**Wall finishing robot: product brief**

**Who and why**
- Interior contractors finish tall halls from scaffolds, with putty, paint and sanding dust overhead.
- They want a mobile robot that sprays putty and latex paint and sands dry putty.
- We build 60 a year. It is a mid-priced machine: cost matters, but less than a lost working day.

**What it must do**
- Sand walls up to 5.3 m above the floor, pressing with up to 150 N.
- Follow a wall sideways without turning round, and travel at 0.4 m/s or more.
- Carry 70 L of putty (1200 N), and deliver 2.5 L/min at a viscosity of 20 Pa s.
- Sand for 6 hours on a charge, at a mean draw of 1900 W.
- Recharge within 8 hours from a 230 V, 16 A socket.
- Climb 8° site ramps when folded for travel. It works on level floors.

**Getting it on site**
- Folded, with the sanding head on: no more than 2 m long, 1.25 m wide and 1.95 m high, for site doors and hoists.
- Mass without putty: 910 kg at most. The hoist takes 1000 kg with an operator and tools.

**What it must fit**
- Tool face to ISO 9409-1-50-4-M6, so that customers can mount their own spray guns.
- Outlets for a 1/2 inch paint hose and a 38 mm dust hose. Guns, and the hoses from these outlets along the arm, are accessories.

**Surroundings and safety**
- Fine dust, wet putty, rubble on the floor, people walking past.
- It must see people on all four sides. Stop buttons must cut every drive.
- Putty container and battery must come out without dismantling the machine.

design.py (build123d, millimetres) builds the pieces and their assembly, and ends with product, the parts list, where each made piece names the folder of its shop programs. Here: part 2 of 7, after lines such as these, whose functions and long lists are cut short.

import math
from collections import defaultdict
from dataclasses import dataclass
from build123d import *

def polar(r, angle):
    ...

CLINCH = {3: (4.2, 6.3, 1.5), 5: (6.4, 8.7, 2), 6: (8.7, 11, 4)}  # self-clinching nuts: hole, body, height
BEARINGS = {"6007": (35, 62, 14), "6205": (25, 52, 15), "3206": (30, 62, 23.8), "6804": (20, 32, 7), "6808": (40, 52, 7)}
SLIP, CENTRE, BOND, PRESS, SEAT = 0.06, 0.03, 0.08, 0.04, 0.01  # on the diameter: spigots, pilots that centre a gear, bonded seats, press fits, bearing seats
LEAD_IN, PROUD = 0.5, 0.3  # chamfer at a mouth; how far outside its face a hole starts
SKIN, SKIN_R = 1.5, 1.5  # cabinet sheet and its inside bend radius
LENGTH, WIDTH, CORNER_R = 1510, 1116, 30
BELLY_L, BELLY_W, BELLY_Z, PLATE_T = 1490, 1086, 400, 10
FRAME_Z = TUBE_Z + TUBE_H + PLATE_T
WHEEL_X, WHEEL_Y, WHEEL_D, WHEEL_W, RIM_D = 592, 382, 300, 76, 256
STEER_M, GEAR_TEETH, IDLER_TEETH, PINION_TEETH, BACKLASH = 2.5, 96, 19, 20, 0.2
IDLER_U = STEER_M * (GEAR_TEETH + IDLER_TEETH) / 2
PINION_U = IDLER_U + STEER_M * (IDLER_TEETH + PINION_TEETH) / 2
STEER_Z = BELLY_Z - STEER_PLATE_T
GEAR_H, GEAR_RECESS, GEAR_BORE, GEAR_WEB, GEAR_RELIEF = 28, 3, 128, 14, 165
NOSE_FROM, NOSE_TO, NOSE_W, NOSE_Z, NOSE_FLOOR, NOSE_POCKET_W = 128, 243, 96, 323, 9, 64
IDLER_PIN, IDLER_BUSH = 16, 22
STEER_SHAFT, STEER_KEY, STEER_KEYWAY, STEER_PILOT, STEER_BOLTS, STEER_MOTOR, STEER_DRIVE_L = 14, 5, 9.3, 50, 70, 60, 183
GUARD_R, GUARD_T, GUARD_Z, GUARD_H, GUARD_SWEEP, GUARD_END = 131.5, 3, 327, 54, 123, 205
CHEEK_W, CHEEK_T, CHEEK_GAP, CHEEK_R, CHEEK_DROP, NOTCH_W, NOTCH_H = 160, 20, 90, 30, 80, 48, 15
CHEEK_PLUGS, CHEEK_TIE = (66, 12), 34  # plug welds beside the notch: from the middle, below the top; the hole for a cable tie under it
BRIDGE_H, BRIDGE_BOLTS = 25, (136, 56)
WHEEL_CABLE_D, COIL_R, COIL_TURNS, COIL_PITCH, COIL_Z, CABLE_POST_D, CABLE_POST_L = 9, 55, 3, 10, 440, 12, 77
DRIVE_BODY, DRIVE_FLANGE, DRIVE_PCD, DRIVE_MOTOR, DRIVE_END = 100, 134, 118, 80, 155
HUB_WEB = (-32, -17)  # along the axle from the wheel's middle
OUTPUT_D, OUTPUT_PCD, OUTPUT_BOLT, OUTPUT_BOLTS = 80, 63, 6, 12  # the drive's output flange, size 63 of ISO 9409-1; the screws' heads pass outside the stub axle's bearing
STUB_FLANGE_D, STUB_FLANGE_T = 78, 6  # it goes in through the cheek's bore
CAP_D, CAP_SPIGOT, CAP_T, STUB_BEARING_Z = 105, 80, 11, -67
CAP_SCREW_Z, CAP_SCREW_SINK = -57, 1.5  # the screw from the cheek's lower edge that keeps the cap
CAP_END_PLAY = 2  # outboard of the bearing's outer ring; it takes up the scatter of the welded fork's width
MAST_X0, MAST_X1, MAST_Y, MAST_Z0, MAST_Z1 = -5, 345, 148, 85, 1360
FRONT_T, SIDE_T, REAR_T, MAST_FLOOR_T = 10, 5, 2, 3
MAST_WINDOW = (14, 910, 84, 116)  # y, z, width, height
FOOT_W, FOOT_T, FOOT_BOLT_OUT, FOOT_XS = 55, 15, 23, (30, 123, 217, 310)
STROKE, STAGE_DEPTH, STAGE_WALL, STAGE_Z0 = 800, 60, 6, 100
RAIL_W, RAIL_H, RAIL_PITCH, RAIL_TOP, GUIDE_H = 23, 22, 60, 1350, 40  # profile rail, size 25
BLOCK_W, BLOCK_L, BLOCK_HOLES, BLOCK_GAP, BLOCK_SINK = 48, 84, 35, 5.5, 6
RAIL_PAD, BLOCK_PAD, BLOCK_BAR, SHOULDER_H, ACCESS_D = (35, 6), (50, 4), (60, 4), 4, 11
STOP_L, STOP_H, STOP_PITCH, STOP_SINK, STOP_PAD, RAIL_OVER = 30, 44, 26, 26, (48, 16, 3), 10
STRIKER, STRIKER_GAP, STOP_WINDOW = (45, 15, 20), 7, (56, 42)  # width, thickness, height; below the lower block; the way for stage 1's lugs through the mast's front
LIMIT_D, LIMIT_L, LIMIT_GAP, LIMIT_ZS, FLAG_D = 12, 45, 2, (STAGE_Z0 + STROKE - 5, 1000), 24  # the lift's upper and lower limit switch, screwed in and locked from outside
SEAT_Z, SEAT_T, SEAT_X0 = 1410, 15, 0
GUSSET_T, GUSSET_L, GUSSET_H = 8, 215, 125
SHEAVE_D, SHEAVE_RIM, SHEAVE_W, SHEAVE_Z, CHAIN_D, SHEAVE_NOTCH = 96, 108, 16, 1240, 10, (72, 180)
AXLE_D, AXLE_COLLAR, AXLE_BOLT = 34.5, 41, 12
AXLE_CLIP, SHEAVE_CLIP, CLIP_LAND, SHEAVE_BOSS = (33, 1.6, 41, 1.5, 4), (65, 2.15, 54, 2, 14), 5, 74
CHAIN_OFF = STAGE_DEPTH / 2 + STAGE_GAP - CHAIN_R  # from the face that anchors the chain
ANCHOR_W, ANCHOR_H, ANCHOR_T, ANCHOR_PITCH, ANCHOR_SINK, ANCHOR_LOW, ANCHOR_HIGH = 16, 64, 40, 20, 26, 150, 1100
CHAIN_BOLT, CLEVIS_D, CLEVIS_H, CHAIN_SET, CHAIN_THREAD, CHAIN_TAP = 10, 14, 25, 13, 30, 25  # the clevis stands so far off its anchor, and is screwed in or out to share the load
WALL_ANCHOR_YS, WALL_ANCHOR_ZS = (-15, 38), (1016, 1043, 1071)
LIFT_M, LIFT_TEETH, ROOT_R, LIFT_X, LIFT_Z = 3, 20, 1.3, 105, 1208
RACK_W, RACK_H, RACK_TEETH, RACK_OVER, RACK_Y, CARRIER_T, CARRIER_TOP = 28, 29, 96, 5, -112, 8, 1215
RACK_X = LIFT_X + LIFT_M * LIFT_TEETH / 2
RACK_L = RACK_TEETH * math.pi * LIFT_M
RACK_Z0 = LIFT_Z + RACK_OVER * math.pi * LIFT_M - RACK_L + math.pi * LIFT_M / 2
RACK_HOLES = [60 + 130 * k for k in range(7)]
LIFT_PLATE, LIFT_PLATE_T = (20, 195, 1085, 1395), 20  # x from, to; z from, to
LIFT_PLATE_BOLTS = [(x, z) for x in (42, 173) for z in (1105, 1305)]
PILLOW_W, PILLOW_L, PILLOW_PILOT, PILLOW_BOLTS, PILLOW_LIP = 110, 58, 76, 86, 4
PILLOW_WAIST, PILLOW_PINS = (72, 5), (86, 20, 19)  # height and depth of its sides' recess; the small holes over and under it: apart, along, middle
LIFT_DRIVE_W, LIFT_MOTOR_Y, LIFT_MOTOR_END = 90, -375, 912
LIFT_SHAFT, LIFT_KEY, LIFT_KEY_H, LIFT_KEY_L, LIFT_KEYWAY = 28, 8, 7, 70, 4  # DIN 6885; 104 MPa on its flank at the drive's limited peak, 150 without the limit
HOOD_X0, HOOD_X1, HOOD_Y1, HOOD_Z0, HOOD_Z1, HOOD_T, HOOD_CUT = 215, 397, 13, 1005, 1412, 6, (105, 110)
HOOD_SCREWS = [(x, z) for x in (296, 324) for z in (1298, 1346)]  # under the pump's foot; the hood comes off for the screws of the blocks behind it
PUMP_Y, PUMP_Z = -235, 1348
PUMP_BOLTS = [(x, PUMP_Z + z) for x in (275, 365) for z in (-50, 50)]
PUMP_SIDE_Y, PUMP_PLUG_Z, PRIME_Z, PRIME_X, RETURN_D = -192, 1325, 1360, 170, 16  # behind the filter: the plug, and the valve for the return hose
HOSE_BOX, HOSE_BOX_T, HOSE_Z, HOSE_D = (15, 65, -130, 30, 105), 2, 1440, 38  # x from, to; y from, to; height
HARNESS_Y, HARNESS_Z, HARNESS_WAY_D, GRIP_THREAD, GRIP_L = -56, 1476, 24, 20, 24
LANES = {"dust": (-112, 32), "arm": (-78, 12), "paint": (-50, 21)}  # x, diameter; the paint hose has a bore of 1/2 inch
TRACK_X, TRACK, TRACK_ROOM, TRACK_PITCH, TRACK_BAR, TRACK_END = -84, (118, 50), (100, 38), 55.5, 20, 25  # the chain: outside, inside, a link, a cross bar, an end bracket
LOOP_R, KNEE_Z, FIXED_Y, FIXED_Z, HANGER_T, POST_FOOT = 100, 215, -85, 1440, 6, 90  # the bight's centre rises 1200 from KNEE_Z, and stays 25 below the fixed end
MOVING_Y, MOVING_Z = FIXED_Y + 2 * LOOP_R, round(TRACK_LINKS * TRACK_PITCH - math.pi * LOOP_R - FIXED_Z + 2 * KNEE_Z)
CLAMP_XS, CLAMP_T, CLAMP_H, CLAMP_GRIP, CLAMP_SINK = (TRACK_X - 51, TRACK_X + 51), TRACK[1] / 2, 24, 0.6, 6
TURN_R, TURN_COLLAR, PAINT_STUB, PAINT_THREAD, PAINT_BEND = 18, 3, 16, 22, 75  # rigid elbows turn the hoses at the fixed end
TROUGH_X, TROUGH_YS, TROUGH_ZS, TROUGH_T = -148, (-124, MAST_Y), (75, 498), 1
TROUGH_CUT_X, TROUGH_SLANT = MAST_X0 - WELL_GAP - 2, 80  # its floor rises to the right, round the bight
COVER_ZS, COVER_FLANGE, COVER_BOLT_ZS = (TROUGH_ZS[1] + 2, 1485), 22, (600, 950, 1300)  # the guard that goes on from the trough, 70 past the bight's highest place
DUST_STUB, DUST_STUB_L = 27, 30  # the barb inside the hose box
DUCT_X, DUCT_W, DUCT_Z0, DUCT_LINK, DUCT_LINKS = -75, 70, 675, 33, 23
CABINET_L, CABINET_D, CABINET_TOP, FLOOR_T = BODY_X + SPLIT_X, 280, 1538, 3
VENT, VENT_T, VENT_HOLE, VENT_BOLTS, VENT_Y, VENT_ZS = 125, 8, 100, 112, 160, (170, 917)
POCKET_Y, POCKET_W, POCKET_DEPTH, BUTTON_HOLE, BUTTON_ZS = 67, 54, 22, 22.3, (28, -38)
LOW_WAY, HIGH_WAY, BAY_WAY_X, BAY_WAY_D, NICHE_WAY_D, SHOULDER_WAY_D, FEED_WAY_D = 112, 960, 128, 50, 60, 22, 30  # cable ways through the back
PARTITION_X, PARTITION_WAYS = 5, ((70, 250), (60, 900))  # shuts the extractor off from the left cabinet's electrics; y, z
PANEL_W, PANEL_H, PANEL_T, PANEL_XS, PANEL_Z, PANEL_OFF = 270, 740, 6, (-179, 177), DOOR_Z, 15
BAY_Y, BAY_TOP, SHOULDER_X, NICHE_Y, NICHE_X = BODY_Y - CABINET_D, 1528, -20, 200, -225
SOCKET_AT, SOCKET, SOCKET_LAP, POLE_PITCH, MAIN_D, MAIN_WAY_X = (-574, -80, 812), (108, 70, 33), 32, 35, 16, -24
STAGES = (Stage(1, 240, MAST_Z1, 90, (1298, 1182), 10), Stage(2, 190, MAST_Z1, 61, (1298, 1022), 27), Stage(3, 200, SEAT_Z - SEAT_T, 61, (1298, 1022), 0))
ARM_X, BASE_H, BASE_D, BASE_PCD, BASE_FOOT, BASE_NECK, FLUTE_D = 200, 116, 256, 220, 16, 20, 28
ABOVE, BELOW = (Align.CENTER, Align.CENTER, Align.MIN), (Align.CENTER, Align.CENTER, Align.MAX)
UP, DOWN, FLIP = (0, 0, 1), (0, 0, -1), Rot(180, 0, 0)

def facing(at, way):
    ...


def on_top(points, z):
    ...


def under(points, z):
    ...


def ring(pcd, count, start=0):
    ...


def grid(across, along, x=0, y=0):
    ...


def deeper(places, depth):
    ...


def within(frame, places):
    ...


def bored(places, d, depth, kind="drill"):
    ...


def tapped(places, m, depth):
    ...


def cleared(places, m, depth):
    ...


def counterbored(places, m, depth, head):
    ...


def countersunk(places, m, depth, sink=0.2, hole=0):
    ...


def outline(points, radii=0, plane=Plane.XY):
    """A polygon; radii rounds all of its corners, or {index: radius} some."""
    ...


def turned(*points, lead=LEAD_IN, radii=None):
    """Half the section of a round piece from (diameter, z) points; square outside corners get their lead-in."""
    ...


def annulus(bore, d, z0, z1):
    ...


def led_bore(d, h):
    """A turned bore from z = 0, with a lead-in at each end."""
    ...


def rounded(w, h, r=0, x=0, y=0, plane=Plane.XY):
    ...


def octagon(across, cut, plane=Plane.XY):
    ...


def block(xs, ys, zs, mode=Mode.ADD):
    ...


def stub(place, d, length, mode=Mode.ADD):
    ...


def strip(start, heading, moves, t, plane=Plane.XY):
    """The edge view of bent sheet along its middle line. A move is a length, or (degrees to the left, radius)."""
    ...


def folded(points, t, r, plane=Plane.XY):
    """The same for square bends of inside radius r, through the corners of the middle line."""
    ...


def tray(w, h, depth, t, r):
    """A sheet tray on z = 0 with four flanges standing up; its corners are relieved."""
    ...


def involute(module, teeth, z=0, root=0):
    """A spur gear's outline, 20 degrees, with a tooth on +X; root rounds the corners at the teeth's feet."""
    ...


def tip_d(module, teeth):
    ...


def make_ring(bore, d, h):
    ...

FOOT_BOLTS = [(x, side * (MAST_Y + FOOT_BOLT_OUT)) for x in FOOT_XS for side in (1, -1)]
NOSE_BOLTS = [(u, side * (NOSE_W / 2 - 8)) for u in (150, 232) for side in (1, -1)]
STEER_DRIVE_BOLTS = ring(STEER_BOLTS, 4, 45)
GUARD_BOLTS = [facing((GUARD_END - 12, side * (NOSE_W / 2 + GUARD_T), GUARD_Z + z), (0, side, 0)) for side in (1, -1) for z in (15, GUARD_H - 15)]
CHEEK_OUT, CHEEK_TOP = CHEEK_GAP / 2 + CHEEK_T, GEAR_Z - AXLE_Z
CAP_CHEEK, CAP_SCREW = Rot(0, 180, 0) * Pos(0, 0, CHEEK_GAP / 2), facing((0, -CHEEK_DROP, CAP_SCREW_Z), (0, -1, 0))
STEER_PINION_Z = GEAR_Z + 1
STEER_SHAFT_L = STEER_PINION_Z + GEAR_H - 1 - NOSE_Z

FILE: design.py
def make_idler(teeth=True):
    with BuildPart() as idler:
        if teeth:
            extrude(involute(STEER_M, IDLER_TEETH), GEAR_H - 1)
        else:
            Cylinder(tip_d(STEER_M, IDLER_TEETH) / 2, GEAR_H - 1, align=ABOVE)
        led_bore(IDLER_BUSH, GEAR_H - 1)
    return idler.part


def make_idler_bush():
    """From the housing's floor to the plate above; the idler sits under its collar."""
    top, collar = STEER_Z - NOSE_Z - NOSE_FLOOR - 0.4, GEAR_H + 0.8
    bore, d = IDLER_PIN + 2 * SLIP, IDLER_BUSH + 2 * PRESS  # pressing it in closes half the play
    with BuildPart() as bush:
        revolve(turned((bore, 0), (d, 0), (d, collar), (26, collar), (26, top), (bore, top)), Axis.Z)
    return bush.part


def make_steering_pinion(teeth=True):
    with BuildPart() as pinion:
        if teeth:
            extrude(involute(STEER_M, PINION_TEETH), GEAR_H - 1)
            block((0, STEER_KEYWAY), (-STEER_KEY / 2, STEER_KEY / 2), (0, GEAR_H), Mode.SUBTRACT)  # keyway DIN 6885
        else:
            Cylinder(tip_d(STEER_M, PINION_TEETH) / 2, GEAR_H - 1, align=ABOVE)
        led_bore(STEER_SHAFT, GEAR_H - 1)
    return pinion.part


def make_pinion_housing():
    floor = NOSE_Z + NOSE_FLOOR
    with BuildPart() as housing:
        extrude(rounded(NOSE_TO - NOSE_FROM, NOSE_W, 3, (NOSE_FROM + NOSE_TO) / 2, 0, Plane.XY.offset(NOSE_Z)), STEER_Z - NOSE_Z)
        end = PINION_U + NOSE_POCKET_W / 2
        extrude(outline([(0, -NOSE_POCKET_W / 2), (end, -NOSE_POCKET_W / 2), (end, NOSE_POCKET_W / 2), (0, NOSE_POCKET_W / 2)], {1: 12, 2: 12}, Plane.XY.offset(floor)), STEER_Z, mode=Mode.SUBTRACT)
        bored(under([(PINION_U, 0)], NOSE_Z), STEER_PILOT, NOSE_FLOOR, "bore")
        bored(under([(IDLER_U, 0)], NOSE_Z), IDLER_PIN - 0.03, NOSE_FLOOR, "ream")
        tapped(within(Pos(PINION_U, 0), under(STEER_DRIVE_BOLTS, NOSE_Z)), 5, NOSE_FLOOR)
        cleared(under(NOSE_BOLTS, NOSE_Z), 6, STEER_Z - NOSE_Z)
        tapped(deeper(GUARD_BOLTS, GUARD_T), 4, (NOSE_W - NOSE_POCKET_W) / 2)
    return housing.part


def make_steering_drive():
    """The output face is on z = 0."""
    with BuildPart() as drive:
        extrude(rounded(STEER_MOTOR + 2, STEER_MOTOR + 2, 4), -8)
        stub(Pos(), STEER_PILOT - SLIP, 4)
        stub(FLIP, STEER_MOTOR - 2, 80)
        extrude(rounded(STEER_MOTOR + 2, STEER_MOTOR + 2, 4, plane=Plane.XY.offset(-74)), -26)
        extrude(octagon(STEER_MOTOR, 9, Plane.XY.offset(-100)), 108 - STEER_DRIVE_L)
        extrude(rounded(STEER_MOTOR, STEER_MOTOR, 8, plane=Plane.XY.offset(8 - STEER_DRIVE_L)), -8)
        for side in (1, -1):
            block((-10, 10), (side * STEER_MOTOR / 2, side * (STEER_MOTOR / 2 + 8)), (-165, -135))  # power and encoder plugs
        stub(Pos(0, 0, -20), 20, 30, Mode.SUBTRACT)
        cleared(under(STEER_DRIVE_BOLTS, -8), 5, 8)
        bored(on_top(STEER_DRIVE_BOLTS, -8), 9.5, STEER_DRIVE_L - 8)
    return drive.part


def make_steering_shaft():
    seat = STEER_PINION_Z - NOSE_Z
    with BuildPart() as shaft:
        revolve(turned((0, -20), (20, -20), (20, seat), (STEER_SHAFT - 0.02, seat), (STEER_SHAFT - 0.02, STEER_SHAFT_L - 0.5), (0, STEER_SHAFT_L - 0.5)), Axis.Z)
        block((0, STEER_SHAFT / 2 + 2), (0.01 - STEER_KEY / 2, STEER_KEY / 2 - 0.01), (seat + 2, STEER_SHAFT_L - 3))
        tapped([Pos(0, 0, STEER_SHAFT_L - 0.5)], 5, 14)
    return shaft.part


def make_gear_guard():
    r, bend, turn = GUARD_R + GUARD_T / 2, 3 + GUARD_T / 2, GUARD_SWEEP - 90
    u, v = polar(r, 180 - GUARD_SWEEP)
    side = NOSE_W / 2 + GUARD_T / 2
    slope = (v - side - bend * (1 - math.cos(math.radians(turn)))) / math.sin(math.radians(turn))
    tab = GUARD_END - u - slope * math.cos(math.radians(turn)) - bend * math.sin(math.radians(turn))
    with BuildPart() as guard:
        extrude(strip((GUARD_END, side), 180, [tab, (-turn, bend), slope, (2 * GUARD_SWEEP, r), slope, (-turn, bend), tab], GUARD_T, Plane.XY.offset(GUARD_Z)), GUARD_H)
        cleared(GUARD_BOLTS, 4, GUARD_T)
    return guard.part


def make_cheek(motor):
    """About the axle, with y up; its outer face is on top."""
    with BuildPart() as cheek:
        extrude(outline([(-CHEEK_W / 2, -CHEEK_DROP), (CHEEK_W / 2, -CHEEK_DROP), (CHEEK_W / 2, CHEEK_TOP), (-CHEEK_W / 2, CHEEK_TOP)], {0: CHEEK_R, 1: CHEEK_R}), CHEEK_T)
        extrude(rounded(NOTCH_W, 2 * NOTCH_H, 4, 0, CHEEK_TOP), CHEEK_T, mode=Mode.SUBTRACT)
        bored([Pos(0, 0, CHEEK_T)], DRIVE_BODY if motor else CAP_SPIGOT, CHEEK_T, "bore")
        cleared(on_top([(side * CHEEK_PLUGS[0], CHEEK_TOP - CHEEK_PLUGS[1]) for side in (1, -1)], CHEEK_T), 8, CHEEK_T)
        cleared(on_top([(0, CHEEK_TOP - CHEEK_TIE)], CHEEK_T), 5, CHEEK_T)
        if motor:
            tapped(on_top(ring(DRIVE_PCD, 6, 30), CHEEK_T), 6, CHEEK_T)
        else:
            countersunk([CAP_CHEEK.inverse() * CAP_SCREW], 5, CHEEK_DROP - CAP_SPIGOT / 2 + 1, CAP_SCREW_SINK)
    return cheek.part


def make_fork_bridge():
    with BuildPart() as bridge:
        Box(CHEEK_GAP, CHEEK_W, BRIDGE_H, align=BELOW)
        Box(CHEEK_GAP, NOTCH_W, NOTCH_H, align=BELOW, mode=Mode.SUBTRACT)  # cable channel
        counterbored(under(grid(*BRIDGE_BOLTS[::-1]), -BRIDGE_H), 10, BRIDGE_H, 8)
    return bridge.part


def make_cable_post():
    """The wheel's cable is tied to it, on the steering axis."""
    with BuildPart() as post:
        Cylinder(CABLE_POST_D / 2, CABLE_POST_L, align=ABOVE)
    return post.part


def make_wheel_drive():
    face = CHEEK_OUT + 6
    with BuildPart() as drive:
        revolve(turned((OUTPUT_D - 20, -5), (DRIVE_BODY - SLIP, -5), (DRIVE_BODY - SLIP, CHEEK_OUT), (DRIVE_FLANGE, CHEEK_OUT), (DRIVE_FLANGE, face), (0, face), (0, 20), (OUTPUT_D - 20, 20)), Axis.Z)
        extrude(octagon(DRIVE_MOTOR, 14, Plane.XY.offset(face)), DRIVE_END - face)
        block((-14, 14), (DRIVE_MOTOR / 2, DRIVE_MOTOR / 2 + 12), (DRIVE_END - 45, DRIVE_END - 10))  # plug
        cleared(on_top(ring(DRIVE_PCD, 6, 30), face), 6, 6)
    return drive.part


def make_wheel_output():
    with BuildPart() as output:
        revolve(turned((0, HUB_WEB[1]), (OUTPUT_D - SLIP, HUB_WEB[1]), (OUTPUT_D - SLIP, -5.5), (OUTPUT_D - 20, -5.5), (OUTPUT_D - 20, 20), (0, 20)), Axis.Z)
        tapped(under(ring(OUTPUT_PCD, OUTPUT_BOLTS), HUB_WEB[1]), OUTPUT_BOLT, 11)
    return output.part


def make_wheel_hub():
    side, (outer, inner), room = WHEEL_W / 2, HUB_WEB, DRIVE_BODY + 8
    with BuildPart() as hub:
        revolve(turned((24, outer), (STUB_FLANGE_D, outer), (STUB_FLANGE_D, -side), (RIM_D, -side), (RIM_D, side), (room, side), (room, inner + 4), (OUTPUT_D, inner + 4), (OUTPUT_D, inner), (24, inner)), Axis.Z)
        cleared(under(ring(OUTPUT_PCD, OUTPUT_BOLTS), outer), OUTPUT_BOLT, inner - outer)
    return hub.part


def make_tyre():
    side, lip = WHEEL_W / 2, RIM_D - 2 * LEAD_IN
    with BuildPart() as tyre:
        revolve(turned((lip, -side), (WHEEL_D, -side), (WHEEL_D, side), (lip, side), (RIM_D, side - LEAD_IN), (RIM_D, LEAD_IN - side), lead=0, radii={1: 4, 2: 4}), Axis.Z)
    return tyre.part


def make_stub_axle():
    bore, _, width = BEARINGS["6205"]
    back, seat = HUB_WEB[0] - STUB_FLANGE_T, STUB_BEARING_Z + width
    with BuildPart() as axle:
        revolve(turned((0, STUB_BEARING_Z), (bore + SEAT, STUB_BEARING_Z), (bore + SEAT, seat), (31, seat), (31, back), (STUB_FLANGE_D - SLIP, back), (STUB_FLANGE_D - SLIP, HUB_WEB[0]), (0, HUB_WEB[0])), Axis.Z)
        cleared(under(ring(OUTPUT_PCD, OUTPUT_BOLTS), back), OUTPUT_BOLT, STUB_FLANGE_T)
    return axle.part


def make_hub_cap():
    """Slides into the cheek and over the bearing's outer ring, which floats in it both ways; only its flange is a stop."""
    _, d, width = BEARINGS["6205"]
    face, mouth, floor, spigot, seat = -CHEEK_OUT - CAP_T, STUB_BEARING_Z + width + CAP_END_PLAY, STUB_BEARING_Z - CAP_END_PLAY, CAP_SPIGOT - CENTRE, d + SEAT
    with BuildPart() as cap:
        revolve(turned((0, face), (CAP_D, face), (CAP_D, -CHEEK_OUT), (spigot, -CHEEK_OUT), (spigot, mouth), (seat, mouth), (seat, floor), (d - 8, floor), (d - 8, floor - 2), (0, floor - 2)), Axis.Z)
        tapped(deeper([CAP_SCREW], CHEEK_DROP - spigot / 2), 5, 10)
    return cap.part


# ================================================================ mast; its pieces are drawn where they stand
FORE, AFT, LEFT, RIGHT = (1, 0, 0), (-1, 0, 0), (0, 1, 0), (0, -1, 0)
MAST_H, MAST_MID = MAST_Z1 - MAST_Z0, (MAST_X0 + MAST_X1) / 2
WALL_ANCHOR_BOLTS = [facing((MAST_X1, y, z), FORE) for y in WALL_ANCHOR_YS for z in WALL_ANCHOR_ZS]
HOOD_BOLTS = [facing((x, -MAST_Y - HOOD_T, z), RIGHT) for x, z in HOOD_SCREWS]
LIFT_FACE = -MAST_Y - LIFT_PLATE_T
LIFT_AXIS = Plane((LIFT_X, LIFT_FACE, LIFT_Z), FORE, RIGHT).location  # z outward from the lift plate, y up
RACK_BOLTS = [facing((RACK_X + 16, RACK_Y - RACK_W, RACK_Z0 + z), RIGHT) for z in RACK_HOLES]
ANCHOR_BOLTS = on_top([(0, -ANCHOR_H / 2 + 10), (0, -ANCHOR_H / 2 + 10 + ANCHOR_PITCH)], ANCHOR_T)
CHAIN_END, WALL_ANCHOR_TOP = facing((0, ANCHOR_H / 2, CHAIN_OFF), LEFT), WALL_ANCHOR_ZS[-1] + 35
WALL_CHAIN_ENDS = on_top([(MAST_X1 - FRONT_T - CHAIN_OFF, side * STAGES[0].chain_y) for side in (1, -1)], WALL_ANCHOR_TOP)
STOP_BOLTS = on_top([(side * STOP_PITCH / 2, 0) for side in (1, -1)], STOP_H)
LIMITS = [facing((STAGES[0].x, MAST_Y, z), LEFT) for z in LIMIT_ZS]
LIMIT_REACH = MAST_Y - STAGES[0].width / 2 - LIMIT_GAP
LIMIT_OUT = LIMIT_L - LIMIT_REACH
BLOCK_BAR_L = STAGES[0].block_zs[0] - STAGES[0].block_zs[1] + BLOCK_L
FIXED_END, MOVING_END = Pos(0, FIXED_Y, FIXED_Z), Pos(0, MOVING_Y, MOVING_Z)
CLAMP = Pos(0, 0, TRACK_END + CLAMP_H / 2)  # over each end bracket
FIXED_CLAMP, MOVING_CLAMP = FIXED_END * CLAMP, MOVING_END * CLAMP
TRACK_BOLTS = [facing((TRACK_X + side * 30, -TRACK_ROOM[1] / 2, TRACK_END / 2), LEFT) for side in (1, -1)]
TRACK_FLOOR = (TRACK[1] - TRACK_ROOM[1]) / 2
HOSE_TURNS = {name: FIXED_CLAMP * Pos(LANES[name][0], 0) * Rot(0, 0, heading) for name, heading in (("dust", 180), ("paint", -55))}
COVER_BOLTS = ([facing((MAST_X0 - TROUGH_T, TROUGH_YS[0] - COVER_FLANGE / 2, z), AFT) for z in COVER_BOLT_ZS],
               [facing((MAST_X0 + COVER_FLANGE / 2, MAST_Y + TROUGH_T, z), LEFT) for z in COVER_BOLT_ZS])
CLAMP_BOLTS = [facing((x, CLAMP_T, 0), LEFT) for x in CLAMP_XS]
HOSE_BOX_BOLTS = [((HOSE_BOX[0] + HOSE_BOX[1]) / 2 - 4, y) for y in (-85, -20)]
DUST_SPIGOT = facing(((HOSE_BOX[0] + HOSE_BOX[1]) / 2 - 2, HOSE_BOX[2], HOSE_Z), RIGHT)
PAINT_COUPLING = Pos(0, 0, SEAT_Z + HOSE_BOX[4] - 21 - HOSE_Z) * DUST_SPIGOT
HARNESS_WAY = facing((HOSE_BOX[1], HARNESS_Y, HARNESS_Z), FORE)


def block_bolts(stage, x):
    return [facing((x, side * stage.rail_y + y, z + dz), FORE) for side in (1, -1) for z in stage.block_zs for y, dz in grid(BLOCK_HOLES, BLOCK_HOLES)]


def on_stage(stage, y, z, side=1):
    """A place on the front (1) or rear (-1) face of a stage, with y up."""
    return Plane((stage.x + side * STAGE_DEPTH / 2, y, z), (0, side, 0), (side, 0, 0)).location


def stops(stage):
    return [on_stage(stage, side * stage.rail_y, stage.stop_z) for side in (1, -1)]


def anchors(stage):
    """Each pair of chains starts high on the stage before its sheaves, and ends low on the one after."""
    if stage.number == 1:
        return [on_stage(stage, side * STAGES[1].chain_y, ANCHOR_HIGH, -1) for side in (1, -1)]
    return [on_stage(stage, side * STAGES[stage.number - 2].chain_y, ANCHOR_LOW) for side in (1, -1)]


def make_mast_front():
    y, z, w, h = MAST_WINDOW
    plane = Plane.YZ.offset(MAST_X1)
    with BuildPart() as front:
        extrude(rounded(2 * MAST_Y, MAST_H, 0, 0, MAST_Z0 + MAST_H / 2, plane), -FRONT_T)
        extrude(rounded(w, h, 8, y, z, plane), -FRONT_T, mode=Mode.SUBTRACT)
        for stop in stops(STAGES[0]):
            extrude(rounded(*STOP_WINDOW, 3, stop.position.Y, stop.position.Z - STOP_L / 2 - STOP_PAD[2] + STOP_WINDOW[1] / 2, plane), -FRONT_T, mode=Mode.SUBTRACT)
        counterbored(block_bolts(STAGES[0], MAST_X1), 6, FRONT_T, BLOCK_SINK)
        countersunk(WALL_ANCHOR_BOLTS, 6, FRONT_T)
    return front.part


def make_mast_side(side):
    face, way = side * MAST_Y, (0, side, 0)
    with BuildPart() as wall:
        block((MAST_X0, MAST_X1 - FRONT_T), (face, face - side * SIDE_T), (MAST_Z0, MAST_Z1))
        bored([facing((143, face, 800), way)], 20, SIDE_T)  # greasing hole
        if side < 0:
            bored([facing((LIFT_X, face, LIFT_Z), way)], PILLOW_PILOT + 4, SIDE_T)
            cleared([facing((x, face, z), way) for x, z in LIFT_PLATE_BOLTS], 10, SIDE_T)
            bored([facing((x, face, z), way) for x, z in PUMP_BOLTS[:1]], 10, SIDE_T)  # room for a pump screw's tip
            tapped(deeper(HOOD_BOLTS, HOOD_T), 6, SIDE_T)
        else:
            bored(LIMITS, LIMIT_D, SIDE_T, "fine tap")
            tapped(deeper(COVER_BOLTS[1], TROUGH_T), 5, SIDE_T)
    return wall.part


def make_mast_rear():
    with BuildPart() as rear:
        block((MAST_X0, MAST_X0 + REAR_T), (SIDE_T - MAST_Y, MAST_Y - SIDE_T), (MAST_Z0, MAST_Z1))
        bored(deeper(COVER_BOLTS[0], TROUGH_T), CLINCH[5][0], REAR_T)
    return rear.part


def make_mast_foot():
    """Welded to a side wall, it stands on the frame."""
    with BuildPart() as foot:
        extrude(rounded(MAST_X1 - MAST_X0, FOOT_W, 2, 0, FOOT_W / 2), FOOT_T)
        cleared(on_top([(x - MAST_MID, y - MAST_Y) for x, y in FOOT_BOLTS if y > 0], FOOT_T), 10, FOOT_T)
    return foot.part


def make_hood():
    x, y = HOOD_X1 - HOOD_T / 2, -MAST_Y - HOOD_T / 2
    with BuildPart() as hood:
        extrude(folded([(HOOD_X0, y), (x, y), (x, HOOD_Y1)], HOOD_T, HOOD_T, Plane.XY.offset(HOOD_Z0)), HOOD_Z1 - HOOD_Z0)
        extrude(outline([(HOOD_Y1 - HOOD_CUT[0], HOOD_Z0), (HOOD_Y1, HOOD_Z0), (HOOD_Y1, HOOD_Z0 + HOOD_CUT[1])], 0, Plane.YZ.offset(HOOD_X1)), -HOOD_T, mode=Mode.SUBTRACT)
        bored([facing((HOOD_X1, HOOD_Y1 - 16, HOOD_Z1 - 20), FORE)], 14, HOOD_T)  # for a hose clip
        extrude(rounded(12, 10, 3, HOOD_Y1, HOOD_Z1 - 30, Plane.YZ.offset(HOOD_X1)), -HOOD_T, mode=Mode.SUBTRACT)  # and its tail
        tapped([facing((px, -MAST_Y - HOOD_T, pz), RIGHT) for px, pz in PUMP_BOLTS], 6, HOOD_T)
        countersunk(HOOD_BOLTS, 6, HOOD_T)
    return hood.part


def axle_bolts(stage):
    return [facing((stage.x, side * stage.width / 2, SHEAVE_Z), (0, side, 0)) for side in (1, -1)]


def make_stage(stage):
    plane, front = Plane.XY.offset(STAGE_Z0), stage.x + STAGE_DEPTH / 2
    with BuildPart() as tube:
        extrude(rounded(STAGE_DEPTH, stage.width, 2 * STAGE_WALL, stage.x, 0, plane), stage.top - STAGE_Z0)
        extrude(rounded(STAGE_DEPTH - 2 * STAGE_WALL, stage.width - 2 * STAGE_WALL, STAGE_WALL, stage.x, 0, plane), stage.top - STAGE_Z0, mode=Mode.SUBTRACT)
        tapped([on_stage(stage, side * stage.rail_y, stage.rail_z + z) for side in (1, -1) for z in stage.rail_holes], 6, STAGE_WALL)
        tapped([place for stop in stops(stage) for place in within(stop, deeper(STOP_BOLTS, STOP_H))], 8, STAGE_WALL)
        tapped([place for anchor in anchors(stage) for place in within(anchor, deeper(ANCHOR_BOLTS, ANCHOR_T))], 6, STAGE_WALL)
        if stage.chain_y:
            bolts = block_bolts(STAGES[stage.number], front)
            bored(bolts, ACCESS_D, STAGE_WALL)  # lets screw and driver through
            cleared(deeper(bolts, STAGE_DEPTH - STAGE_WALL), 6, STAGE_WALL)
            extrude(rounded(SHEAVE_NOTCH[0], 2 * SHEAVE_NOTCH[1], 10, 0, stage.top, Plane.YZ.offset(front)), -STAGE_DEPTH, mode=Mode.SUBTRACT)
            bored(axle_bolts(stage), AXLE_BOLT + 0.5, STAGE_WALL)
        if stage.number == 1:
            bored([facing((stage.x, stage.width / 2, LIMIT_ZS[1]), LEFT)], FLAG_D, STAGE_WALL)  # the lower limit switch looks into it
    return tube.part


def make_rail_pad(stage, grooved=True):
    """Along y from its lower end. Notches leave room for the driver that reaches the next stage's blocks."""
    (w, seat), length, after = RAIL_PAD, RAIL_TOP - stage.rail_z, STAGES[stage.number]
    inset, height = abs(after.rail_y + BLOCK_HOLES / 2 - stage.rail_y), seat + SHOULDER_H
    with BuildPart() as pad:
        block((-w / 2, w / 2), (0, length), (0, height))
        with BuildSketch():
            with Locations(*[(side * (inset + w / 2), z + end * BLOCK_HOLES / 2 - stage.rail_z) for z in after.block_zs for side, end in grid(2, 2)]):
                SlotCenterToCenter(w, ACCESS_D + 2)
        extrude(amount=height, mode=Mode.SUBTRACT)
        cleared(on_top([(0, y) for y in stage.rail_holes], height), 6, height)
        if grooved:
            block((-(RAIL_W + SLIP) / 2, (RAIL_W + SLIP) / 2), (0, length), (seat, height), Mode.SUBTRACT)
    return pad.part

def make_block_pad():
    with BuildPart() as pad:
        Box(BLOCK_PAD[0], BLOCK_L, BLOCK_PAD[1], align=ABOVE)
        cleared(on_top(grid(BLOCK_HOLES, BLOCK_HOLES), BLOCK_PAD[1]), 6, BLOCK_PAD[1])
    return pad.part


def make_block_bar():
    """Seats both blocks of one side on the mast's front; it is milled before the rear wall goes on."""
    w, seat = BLOCK_BAR
    with BuildPart() as bar:
        Box(w, BLOCK_BAR_L, seat + SHOULDER_H, align=ABOVE)
        with Locations((0, 0, seat)):
            Box(BLOCK_W + SLIP, BLOCK_BAR_L, SHOULDER_H, align=ABOVE, mode=Mode.SUBTRACT)
        cleared(on_top([point for end in (1, -1) for point in grid(BLOCK_HOLES, BLOCK_HOLES, 0, end * (BLOCK_BAR_L - BLOCK_L) / 2)], seat), 6, seat)
    return bar.part


def rail_section(play=0):
    w, waist = RAIL_W / 2 + play, RAIL_W / 2 - 3 + play
    right = [(w, 0), (w, 7 + play), (waist, 10 + play), (waist, 13 - play), (w, 16 - play), (w, RAIL_H + play)]
    return outline(right + [(-x, z) for x, z in reversed(right)], 0, Plane.XZ)


def make_rail(stage):
    """Along y from its lower end."""
    with BuildPart() as rail:
        extrude(rail_section(), stage.rail_z - RAIL_TOP)
        counterbored(on_top([(0, y) for y in stage.rail_holes], RAIL_H), 6, RAIL_H, 9)
    return rail.part


def make_guide_block():
    with BuildPart() as guide:
        block((-BLOCK_W / 2, BLOCK_W / 2), (-BLOCK_L / 2, BLOCK_L / 2), (BLOCK_GAP, GUIDE_H))
        extrude(rail_section(0.03), BLOCK_L, both=True, mode=Mode.SUBTRACT)
        tapped(on_top(grid(BLOCK_HOLES, BLOCK_HOLES), GUIDE_H), 6, 10)
    return guide.part


def make_lift_stop():
    with BuildPart() as stop:
        Box(BLOCK_W, STOP_L, STOP_H, align=ABOVE)
        counterbored(STOP_BOLTS, 8, STOP_H, STOP_SINK)
    return stop.part


def make_limit_switch():
    """A barrel that is threaded from end to end; the mast's wall is at z = 0."""
    with BuildPart() as switch:
        revolve(turned((0, -LIMIT_REACH), (LIMIT_D, -LIMIT_REACH), (LIMIT_D, LIMIT_OUT), (0, LIMIT_OUT)), Axis.Z)
    return switch.part


def make_chain_anchor():
    with BuildPart() as anchor:
        Box(ANCHOR_W, ANCHOR_H, ANCHOR_T, align=ABOVE)
        counterbored(ANCHOR_BOLTS, 6, ANCHOR_T, ANCHOR_SINK)
        tapped([CHAIN_END], CHAIN_BOLT, CHAIN_TAP)
    return anchor.part


def make_wall_anchor():
    wall = MAST_X1 - FRONT_T
    with BuildPart() as anchor:
        block((wall - ANCHOR_T, wall), (WALL_ANCHOR_YS[0] - 10, WALL_ANCHOR_YS[1] + 10), (WALL_ANCHOR_ZS[0] - 10, WALL_ANCHOR_TOP))
        tapped(deeper(WALL_ANCHOR_BOLTS, FRONT_T), 6, 15)
        tapped(WALL_CHAIN_ENDS, CHAIN_BOLT, CHAIN_TAP)
    return anchor.part


def make_circlip(clip):
    """As it sits in its groove; drawn without its lugs."""
    groove, _, edge, t, gap = clip
    with BuildPart() as circlip:
        revolve(annulus(*sorted((groove, edge)), 0, t), Axis.Z)
        block((-gap / 2, gap / 2), (0, groove), (0, t), Mode.SUBTRACT)
    return circlip.part


def make_sheave(grooved=True):
    """Its bearing lies between a lip and the circlip in its boss."""
    _, d, width = BEARINGS["6007"]
    side, groove, end = SHEAVE_W / 2, CHAIN_D / 2 + 1, width / 2 + CLIP_LAND
    with BuildPart() as sheave:
        revolve(turned((d - 5, -side), (SHEAVE_RIM, -side), (SHEAVE_RIM, -groove), (SHEAVE_D, -groove), (SHEAVE_D, groove), (SHEAVE_RIM, groove), (SHEAVE_RIM, side),
                       (SHEAVE_BOSS, side), (SHEAVE_BOSS, end), (d - SEAT, end), (d - SEAT, -width / 2), (d - 5, -width / 2), lead=0), Axis.Z)
        if grooved:
            stub(Pos(0, 0, width / 2), *SHEAVE_CLIP[:2], Mode.SUBTRACT)
    return sheave.part


def make_sheave_axle(stage, grooved=True):
    """Faced to fit between the tube's side walls; a bearing is pressed on from each end, up to the collar, and a circlip goes in behind it."""
    bore, _, width = BEARINGS["6007"]
    collar, seat, end = stage.chain_y - width / 2, stage.chain_y + width / 2, stage.width / 2 - STAGE_WALL
    half = [(AXLE_COLLAR, collar), (bore + SEAT, collar), (bore + SEAT, seat + CLIP_LAND), (AXLE_D, seat + CLIP_LAND + 1), (AXLE_D, end), (0, end)]
    with BuildPart() as axle:
        revolve(turned(*[(d, -z) for d, z in reversed(half)], *half), Axis.Z)
        for side in (1, -1) * grooved:
            revolve(annulus(AXLE_CLIP[0], AXLE_COLLAR, side * seat, side * (seat + AXLE_CLIP[1])), Axis.Z, mode=Mode.SUBTRACT)
        tapped([Pos(0, 0, end), Pos(0, 0, -end) * FLIP], AXLE_BOLT, 26)
    return axle.part


def make_rack_carrier():
    with BuildPart() as carrier:
        block((RACK_X + 6, STAGES[0].x - STAGE_DEPTH / 2), (RACK_Y, RACK_Y + CARRIER_T), (RACK_Z0, CARRIER_TOP))
        tapped(deeper(RACK_BOLTS, RACK_W), 8, CARRIER_T)
    return carrier.part


def make_rack():
    pitch, lean = math.pi * LIFT_M, math.tan(math.radians(20))
    tip, root = RACK_X - LIFT_M, RACK_X + 1.25 * LIFT_M
    half = lambda x: (pitch + BACKLASH) / 4 - (x - RACK_X) * lean
    flanks = [(x, RACK_Z0 + (k + 0.5) * pitch + side * half(x)) for k in range(RACK_TEETH) for x, side in ((tip, -1), (root, -1), (root, 1), (tip, 1))]
    side = outline([(tip, RACK_Z0), *flanks, (tip, RACK_Z0 + RACK_L), (tip + RACK_H, RACK_Z0 + RACK_L), (tip + RACK_H, RACK_Z0)], 0, Plane.XZ.offset(-RACK_Y))
    with BuildPart() as rack:
        extrude(side.fillet_2d(ROOT_R, [v for v in side.vertices() if abs(v.X - root) < 0.01]), RACK_W)
        counterbored(RACK_BOLTS, 8, RACK_W, 11)
    return rack.part


def make_arm_seat():
    with BuildPart() as seat:
        extrude(rounded(MAST_X1 - SEAT_X0, 2 * MAST_Y - 6, 6, (MAST_X1 + SEAT_X0) / 2, 0, Plane.XY.offset(SEAT_Z)), -SEAT_T)
        bored([Pos(ARM_X, 0, SEAT_Z)], 120, SEAT_T)
        tapped(within(Pos(ARM_X, 0), on_top(ring(BASE_PCD, 6), SEAT_Z)), 10, SEAT_T)
        tapped(on_top(HOSE_BOX_BOLTS, SEAT_Z), 6, SEAT_T)
    return seat.part


def make_seat_gusset():
    with BuildPart() as gusset:
        extrude(outline([(0, 0), (GUSSET_L, 0), (GUSSET_L, -20), (STAGE_DEPTH, -GUSSET_H), (0, -GUSSET_H)]), GUSSET_T)
    return gusset.part


def make_hose_box():
    """A tray on its edge, open to the rear; z points aft from its front."""
    x0, x1, y0, y1, h = HOSE_BOX
    home = HOSE_BOX_AT.inverse()
    with BuildPart() as box:
        tray(y1 - y0, h, x1 - x0, HOSE_BOX_T, HOSE_BOX_T)
        cleared(within(home, on_top(HOSE_BOX_BOLTS, SEAT_Z + HOSE_BOX_T)), 6, HOSE_BOX_T)
        bored([home * DUST_SPIGOT], HOSE_D - 5.5, HOSE_BOX_T)
        bored([home * PAINT_COUPLING], PAINT_THREAD + 0.5, HOSE_BOX_T)
        bored([home * HARNESS_WAY], GRIP_THREAD + 0.5, HOSE_BOX_T)
    return box.part


HOSE_BOX_AT = Plane((HOSE_BOX[1], (HOSE_BOX[2] + HOSE_BOX[3]) / 2, SEAT_Z + HOSE_BOX[4] / 2), RIGHT, AFT).location


def make_cord_grip():
    """Holds the arm's cable where it leaves the hose box."""
    with BuildPart() as grip:
        revolve(turned((12.2, -9), (GRIP_THREAD, -9), (GRIP_THREAD, 0), (25, 0), (25, GRIP_L - 5), (17, GRIP_L), (12.2, GRIP_L), lead=0), Axis.Z)
    return grip.part


def make_dust_spigot(barb=False):
    """Takes a 38 mm dust hose; its neck is welded into the sheet. The mast's hose is clamped on the barb behind it."""
    bore, neck, end = DUST_STUB - 4 if barb else 28, HOSE_D - 6, -2 - DUST_STUB_L
    tail = [(bore, end), (DUST_STUB - 1.5, end), (DUST_STUB, end + 6), (DUST_STUB, -2)] if barb else [(bore, -2)]
    with BuildPart() as spigot:
        revolve(turned(*tail, (neck, -2), (neck, 0), (HOSE_D + 8, 0), (HOSE_D + 8, 36), (HOSE_D, 36), (HOSE_D, 8), (bore, 8)), Axis.Z)
    return spigot.part


def make_loop_trough():
    """Open to the mast; below the frame it stands clear of the well, which closes it there."""
    half, (right, left), (z0, z1) = TROUGH_T / 2, TROUGH_YS, TROUGH_ZS
    corners = [(MAST_X0, right + half), (TROUGH_X + half, right + half), (TROUGH_X + half, left - half), (MAST_X0, left - half)]
    with BuildPart() as trough:
        extrude(folded(corners, TROUGH_T, TROUGH_T, Plane.XY.offset(z0)), z1 - z0)
        block((TROUGH_CUT_X, MAST_X0), TROUGH_YS, (z0, BELLY_Z + 2), Mode.SUBTRACT)
        bend, knee = right + 2 * TROUGH_T, z0 + TROUGH_SLANT
        slant = [(right, 0), (left, 0), (left, z0), (bend + TROUGH_SLANT, z0), (bend, knee), (right, knee)]
        extrude(outline(slant, {3: MAST_FLOOR_T}, Plane.YZ), TROUGH_X, mode=Mode.SUBTRACT)
    return trough.part


def make_trough_floor():
    t, (right, left) = MAST_FLOOR_T, TROUGH_YS
    setback = t * math.tan(math.radians(22.5))
    moves = [left - right - 2 * TROUGH_T - TROUGH_SLANT - setback, (-45, 1.5 * t), TROUGH_SLANT * math.sqrt(2) - setback]
    with BuildPart() as floor:
        extrude(strip((left, TROUGH_ZS[0] - t / 2), 180, moves, t, Plane.YZ.offset(TROUGH_X)), TROUGH_CUT_X - TROUGH_X)
    return floor.part


def make_chain_guard():
    """Screwed to the mast's rear and left walls, it guides both runs of the energy chain."""
    half, right, (z0, z1) = TROUGH_T / 2, TROUGH_YS[0], COVER_ZS
    corners = [(MAST_X0 - half, right - COVER_FLANGE), (MAST_X0 - half, right + half), (TROUGH_X + half, right + half), (TROUGH_X + half, MAST_Y + half), (MAST_X0 + COVER_FLANGE, MAST_Y + half)]
    with BuildPart() as guard:
        extrude(folded(corners, TROUGH_T, TROUGH_T, Plane.XY.offset(z0)), z1 - z0)
        block((TROUGH_CUT_X, MAST_X1), (-WIDTH, WIDTH), (MAST_Z1, z1), Mode.SUBTRACT)  # clear of the arm's seat
        cleared(COVER_BOLTS[0] + COVER_BOLTS[1], 5, TROUGH_T)
    return guard.part


def make_energy_chain(links=0):
    """An end bracket, open to +y, and the straight links that hang from it; they are drawn as one piece."""
    length = links * TRACK_PITCH
    with BuildPart() as chain:
        extrude(rounded(*TRACK, 2, TRACK_X, 0, Plane.XY.offset(-length)), length + TRACK_END)
        extrude(rounded(*TRACK_ROOM, 0, TRACK_X, 0, Plane.XY.offset(-length)), length + TRACK_END, mode=Mode.SUBTRACT)
        extrude(rounded(*TRACK_ROOM, 0, TRACK_X, TRACK_FLOOR), TRACK_END, mode=Mode.SUBTRACT)
        if links:
            with Locations(*[(TRACK_X, 0, -k * TRACK_PITCH) for k in range(links)]):
                Box(TRACK_ROOM[0], TRACK[1], TRACK_PITCH - TRACK_BAR, align=BELOW, mode=Mode.SUBTRACT)
        countersunk(TRACK_BOLTS, 6, TRACK_FLOOR)
    return chain.part


def make_hose_clamp():
    """One of two halves, with its grooves up; they are a little narrower than the lines."""
    with BuildPart() as clamp:
        block((TRACK_X - TRACK[0] / 2, TRACK_X + TRACK[0] / 2), (-CLAMP_H / 2, CLAMP_H / 2), (0, -CLAMP_T))
        for x, d in LANES.values():
            stub(facing((x, -CLAMP_H / 2, 0), LEFT), d - CLAMP_GRIP, CLAMP_H, Mode.SUBTRACT)
        counterbored(under([(x, 0) for x in CLAMP_XS], -CLAMP_T), 5, CLAMP_T, CLAMP_SINK)
    return clamp.part


def make_hose_elbow(d, neck, low, high, tail=0):
    """A pipe that turns from z to +x above a collar. Its neck reaches from low to high; a second collar and a hose's nipple may go on below it."""
    bore, start = d - 4, high + TURN_COLLAR
    below = [(bore, low - tail), (d, low - tail), (d, low - TURN_COLLAR), (neck + 4, low - TURN_COLLAR), (neck + 4, low)] if tail else [(bore, low)]
    with BuildPart() as elbow:
        revolve(turned(*below, (neck, low), (neck, high), (neck + 4, high), (neck + 4, start), (bore, start), lead=0), Axis.Z)
        with BuildSketch(Plane.XY.offset(start)):
            Circle(d / 2)
            Circle(bore / 2, mode=Mode.SUBTRACT)
        revolve(axis=Axis((TURN_R, 0, start), LEFT), revolution_arc=90)
        add(elbow_mouth(high) * make_ring(bore, d, DUST_STUB_L).moved(Pos(0, 0, -DUST_STUB_L)))
    return elbow.part


def elbow_mouth(high=CLAMP_H / 2):
    return facing((TURN_R + DUST_STUB_L, 0, high + TURN_COLLAR + TURN_R), FORE)


def make_clamped_elbow(lane, d):
    return make_hose_elbow(d, LANES[lane][1] - CLAMP_GRIP, -CLAMP_H / 2, CLAMP_H / 2, TRACK_END)


def track_holes(end):
    """In the plate that takes an end of the energy chain, and its clamp."""
    tapped(within(end, deeper(TRACK_BOLTS, TRACK_FLOOR)), 6, HANGER_T)
    tapped(within(end * CLAMP, deeper(CLAMP_BOLTS, 2 * CLAMP_T)), 5, HANGER_T)


def make_chain_post():
    """Welded behind the mast's rear wall, it rises past the mast's top."""
    top, back, front = FIXED_Z + TRACK_END + CLAMP_H, TRACK_X - TRACK[0] / 2, TRACK_X + TRACK[0] / 2
    corners = [(MAST_X0, MAST_Z1), (front, FIXED_Z), (front, top), (back, top), (back, FIXED_Z), (front, MAST_Z1 - POST_FOOT), (MAST_X0, MAST_Z1 - POST_FOOT)]
    with BuildPart() as post:
        extrude(outline(corners, 0, Plane.XZ.offset(CLAMP_T - FIXED_Y)), HANGER_T)
        track_holes(FIXED_END)
    return post.part


def make_hose_hanger():
    """Welded behind the arm's seat, it reaches over the mast's rear wall and down into the guard."""
    top, back, neck = MOVING_Z + TRACK_END + CLAMP_H, TRACK_X - TRACK[0] / 2, MAST_X0 - 3
    corners = [(SEAT_X0, SEAT_Z), (neck - 16, SEAT_Z), (neck - 36, top), (back, top), (back, MOVING_Z), (neck, MOVING_Z), (neck, MAST_Z1 + 10), (SEAT_X0, MAST_Z1 + 18)]
    with BuildPart() as hanger:
        extrude(outline(corners, 0, Plane.XZ.offset(CLAMP_T - MOVING_Y)), HANGER_T)
        track_holes(MOVING_END)
    return hanger.part


def make_lift_plate():
    x0, x1, z0, z1 = LIFT_PLATE
    with BuildPart() as plate:
        extrude(rounded(x1 - x0, z1 - z0, 5, (x0 + x1) / 2, (z0 + z1) / 2, Plane.XZ.offset(MAST_Y)), LIFT_PLATE_T)
        bored([LIFT_AXIS], PILLOW_PILOT, LIFT_PLATE_T, "bore")
        tapped(within(LIFT_AXIS, on_top(grid(PILLOW_BOLTS, PILLOW_BOLTS), 0)), 8, LIFT_PLATE_T)
        counterbored([facing((x, LIFT_FACE, z), RIGHT) for x, z in LIFT_PLATE_BOLTS], 10, LIFT_PLATE_T, 9)
    return plate.part


# Along the lift's axis, from the plate's outer face: the pinion, its two bearings, the gearbox
PINION_ZS = (LIFT_FACE - RACK_Y - 1, LIFT_FACE - RACK_Y + RACK_W + 1)
LIFT_BEARING_ZS = (PILLOW_LIP - LIFT_PLATE_T, PILLOW_L - BEARINGS["3206"][2] - 0.2)
LIFT_SPACER_Z = LIFT_BEARING_ZS[0] + BEARINGS["3206"][2]
LIFT_DRIVE_BOLTS = grid(PILLOW_BOLTS, PILLOW_BOLTS - 40)


def pillow_outline():
    a, b, waist, depth = PILLOW_W / 2, PILLOW_W / 2 - 6, PILLOW_WAIST[0] / 2, PILLOW_WAIST[1]
    side = [(b, -a), (a, -b), (a, -waist), (a - depth, 1.6 * depth - waist), (a - depth, waist - 1.6 * depth), (a, waist), (a, b), (b, a)]
    return outline(side + [(-x, -y) for x, y in side], dict.fromkeys((3, 4, 11, 12), 12))


def make_lift_pillow():
    """Both bearings of the pinion shaft and their spacer lie in one bore, which the gearbox closes."""
    d = BEARINGS["3206"][1]
    with BuildPart() as pillow:
        extrude(pillow_outline(), PILLOW_L)
        stub(FLIP, PILLOW_PILOT - SLIP, LIFT_PLATE_T)
        bored([Pos(0, 0, PILLOW_L)], d - 7, PILLOW_L + LIFT_PLATE_T, "mill")
        bored([Pos(0, 0, PILLOW_L)], d - SEAT, PILLOW_L - LIFT_BEARING_ZS[0], "bore")
        counterbored(on_top(grid(PILLOW_BOLTS, PILLOW_BOLTS), PILLOW_L), 8, PILLOW_L, 24)
        tapped(on_top(LIFT_DRIVE_BOLTS, PILLOW_L), 8, 20)
        bored([facing((PILLOW_W / 2, y, z), FORE) for y, z in grid(*PILLOW_PINS[:2], 0, PILLOW_PINS[2])], 5, 4)
    return pillow.part


def make_lift_spacer():
    """Between the outer rings of the two bearings."""
    d = BEARINGS["3206"][1]
    with BuildPart() as spacer:
        revolve(turned((d - 6, 0), (d - 0.2, 0), (d - 0.2, LIFT_BEARING_ZS[1] - LIFT_SPACER_Z), (d - 6, LIFT_BEARING_ZS[1] - LIFT_SPACER_Z)), Axis.Z)
    return spacer.part


LIFT_SHAFT_END, LIFT_SEAT_END, GRIND_STOCK = PILLOW_L + LIFT_KEY_L + 8, PILLOW_L - 0.2, 0.12
LIFT_SEAT_D, LIFT_END_D = BEARINGS["3206"][0] + SEAT, LIFT_SHAFT - 0.02
LIFT_OUTPUT_D, LIFT_OUTPUT_END = 50, LIFT_SHAFT_END + 4


def make_lift_pinion(teeth=True):
    """Without its teeth it is the turned blank, with stock for grinding on both seats."""
    over, (z0, z1) = 0 if teeth else 2 * GRIND_STOCK, PINION_ZS
    seat, end = LIFT_SEAT_D + over, LIFT_END_D + over
    with BuildPart() as shaft:
        if teeth:
            extrude(involute(LIFT_M, LIFT_TEETH, z0, ROOT_R), z1 - z0)
        else:
            stub(Pos(0, 0, z0), tip_d(LIFT_M, LIFT_TEETH), z1 - z0)
        revolve(turned((0, z0), (37, z0), (37, LIFT_BEARING_ZS[0]), (seat, LIFT_BEARING_ZS[0]), (seat, LIFT_SEAT_END), (end, LIFT_SEAT_END), (end, LIFT_SHAFT_END), (0, LIFT_SHAFT_END)), Axis.Z)
        if teeth:
            extrude(key_section(LIFT_SHAFT / 2 - LIFT_KEYWAY), LIFT_KEY_H, mode=Mode.SUBTRACT)  # keyway DIN 6885
    return shaft.part


def key_section(x, over=0):
    with BuildSketch(Plane((x, 0, LIFT_SHAFT_END - 4 - LIFT_KEY_L / 2), UP, FORE)) as sketch:
        SlotOverall(LIFT_KEY_L + over, LIFT_KEY + over)
    return sketch.sketch


def make_lift_key():
    with BuildPart() as key:
        extrude(key_section(LIFT_SHAFT / 2 - LIFT_KEYWAY, 0.02), LIFT_KEY_H)
    return key.part


def make_lift_drive():
    """Planetary stages, bevel head, and the servo that hangs from it."""
    w, motor_z = LIFT_DRIVE_W, LIFT_FACE - LIFT_MOTOR_Y
    down = Plane((0, 0, motor_z), FORE, RIGHT)
    with BuildPart() as drive:
        extrude(octagon(PILLOW_W, 12, Plane.XY.offset(PILLOW_L)), 12)
        extrude(octagon(w - 20, 8, Plane.XY.offset(PILLOW_L)), 52)
        stub(Pos(0, 0, PILLOW_L + 52), w - 2, motor_z - w / 2 - PILLOW_L - 52)
        z0, z1 = motor_z - w / 2, motor_z + w / 2
        extrude(outline([(-88, z0), (52, z0), (52, z0 + 25), (-12, z1), (-88, z1)], 0, Plane.YZ), w / 2, both=True)
        chamfer(drive.edges().filter_by(Axis.Y).group_by(Axis.Z)[-1], 10)
        stub(down.location * Pos(0, 0, 88), w - 20, 12)
        extrude(rounded(w, w, 4, plane=down.offset(100)), 30)
        extrude(octagon(w - 12, 10, down.offset(130)), LIFT_Z - LIFT_MOTOR_END - 130)
        bored([facing((w / 2, -32, motor_z + 5), FORE), facing((w / 2, 28, motor_z - 22), FORE)], 14, 4)  # oil plugs
        bored([facing((w / 2 - 16, 44, z0 + 33), (0, 1, 1))], 14, 4)  # breather
        bored([facing((x, y, PILLOW_L + 6), (x, y, 0)) for x, y in grid(PILLOW_W - 12, PILLOW_W - 12)], 9, 3)  # the flange's set screws
        stub(Pos(0, 0, PILLOW_L), LIFT_OUTPUT_D, LIFT_OUTPUT_END - PILLOW_L, Mode.SUBTRACT)
        cleared(on_top(LIFT_DRIVE_BOLTS, PILLOW_L + 12), 8, 12)
    return drive.part


def make_lift_output():
    side = (LIFT_KEY + CENTRE) / 2
    with BuildPart() as output:
        revolve(annulus(LIFT_SHAFT, LIFT_OUTPUT_D, PILLOW_L, LIFT_OUTPUT_END), Axis.Z)
        block((0, LIFT_SHAFT / 2 + LIFT_KEY_H - LIFT_KEYWAY + 0.3), (-side, side), (PILLOW_L, LIFT_OUTPUT_END), Mode.SUBTRACT)
    return output.part


def make_pump():
    """Servo, crank case, outlet filter with its priming and relief valve, and the fluid block under them, on a foot plate."""
    axis, foot = lambda x: facing((x, PUMP_Y, PUMP_Z), FORE), -MAST_Y - HOOD_T
    with BuildPart() as pump:
        extrude(octagon(82, 3, Plane((268, PUMP_Y, PUMP_Z), LEFT, FORE)), 132)
        stub(axis(215), 156, 30)
        stub(axis(245), 132, 2)
        stub(axis(245), 84, 23)
        stub(axis(120), 46, 95)
        stub(facing((PRIME_X, PUMP_SIDE_Y, PRIME_Z), FORE), 26, 215 - PRIME_X)
        stub(Pos(PRIME_X + 20, PUMP_SIDE_Y, PRIME_Z), 18, 32)  # its knob
        extrude(rounded(40, 40, 8, 258, PUMP_Y, Plane.XY.offset(1230)), 90)
        block((262, 380), (foot, foot - 6), (PUMP_Z - 60, PUMP_Z + 60))
        block((285, 355), (foot, PUMP_Y), (PUMP_Z - 30, PUMP_Z + 30))
        block((275, 335), (PUMP_Y - 10, PUMP_Y + 30), (PUMP_Z, PUMP_Z + 52))  # terminal box
        cleared([facing((x, foot - 6, z), RIGHT) for x, z in PUMP_BOLTS], 6, 6)
    return pump.part


DUCT_BOLTS = [facing((DUCT_X, 4 - NICHE_Y, DUCT_Z0 + DUCT_LINK * (k + 0.5) + 8), LEFT) for k in (1, DUCT_LINKS // 2, DUCT_LINKS - 2)]


def make_cable_chain():
    """The ribbed duct on the niche's wall, in which the arm's cable climbs to the energy chain; its links are drawn as one piece."""
    x0, x1, y0, y1 = DUCT_X - DUCT_W / 2, DUCT_X + DUCT_W / 2, -NICHE_Y, DUCT_W - NICHE_Y
    top = DUCT_Z0 + DUCT_LINK * DUCT_LINKS
    with BuildPart() as chain:
        block((x0, x1), (y0, y1), (DUCT_Z0, top))
        block((x0 + 5, x1 - 5), (y0 + 4, y1 - 4), (DUCT_Z0, top), Mode.SUBTRACT)
        with Locations(*[(DUCT_X, y1, DUCT_Z0 + DUCT_LINK * (k + 0.5) + 8) for k in range(DUCT_LINKS - 1)]):
            Box(DUCT_W, 16, 15, mode=Mode.SUBTRACT)
        cleared(DUCT_BOLTS, 5, 4)
    return chain.part


# ================================================================ cabinets; origin at the bottom of the door face, y inward
ENDS = [Plane((side * CABINET_L / 2, 0, 0), (0, side, 0), (side, 0, 0)).location for side in (1, -1)]
VENTS = [end * Pos(side * VENT_Y, z) for end, side in zip(ENDS, (1, -1)) for z in VENT_ZS]
POCKETS = [end * Pos(side * POCKET_Y, VENT_ZS[1], -SKIN - POCKET_DEPTH) for end, side in zip(ENDS, (1, -1))]
PANELS = [Pos(x, CABINET_D - PANEL_OFF - PANEL_T, PANEL_Z) * Rot(90, 0, 0) for x in PANEL_XS]
BAY_WAYS = [facing((side * x, CABINET_D, z), LEFT) for x, z in ((305, LOW_WAY), (BAY_WAY_X, LOW_WAY), (BAY_WAY_X, HIGH_WAY)) for side in (1, -1)]
BAY_WAYS.append(facing((MAIN_WAY_X, CABINET_D, SOCKET_AT[2] - FRAME_Z), LEFT))  # for the battery's leads, between the panels
PARTITION_HOLES = [facing((PARTITION_X + SKIN, y, z), FORE) for y, z in PARTITION_WAYS]
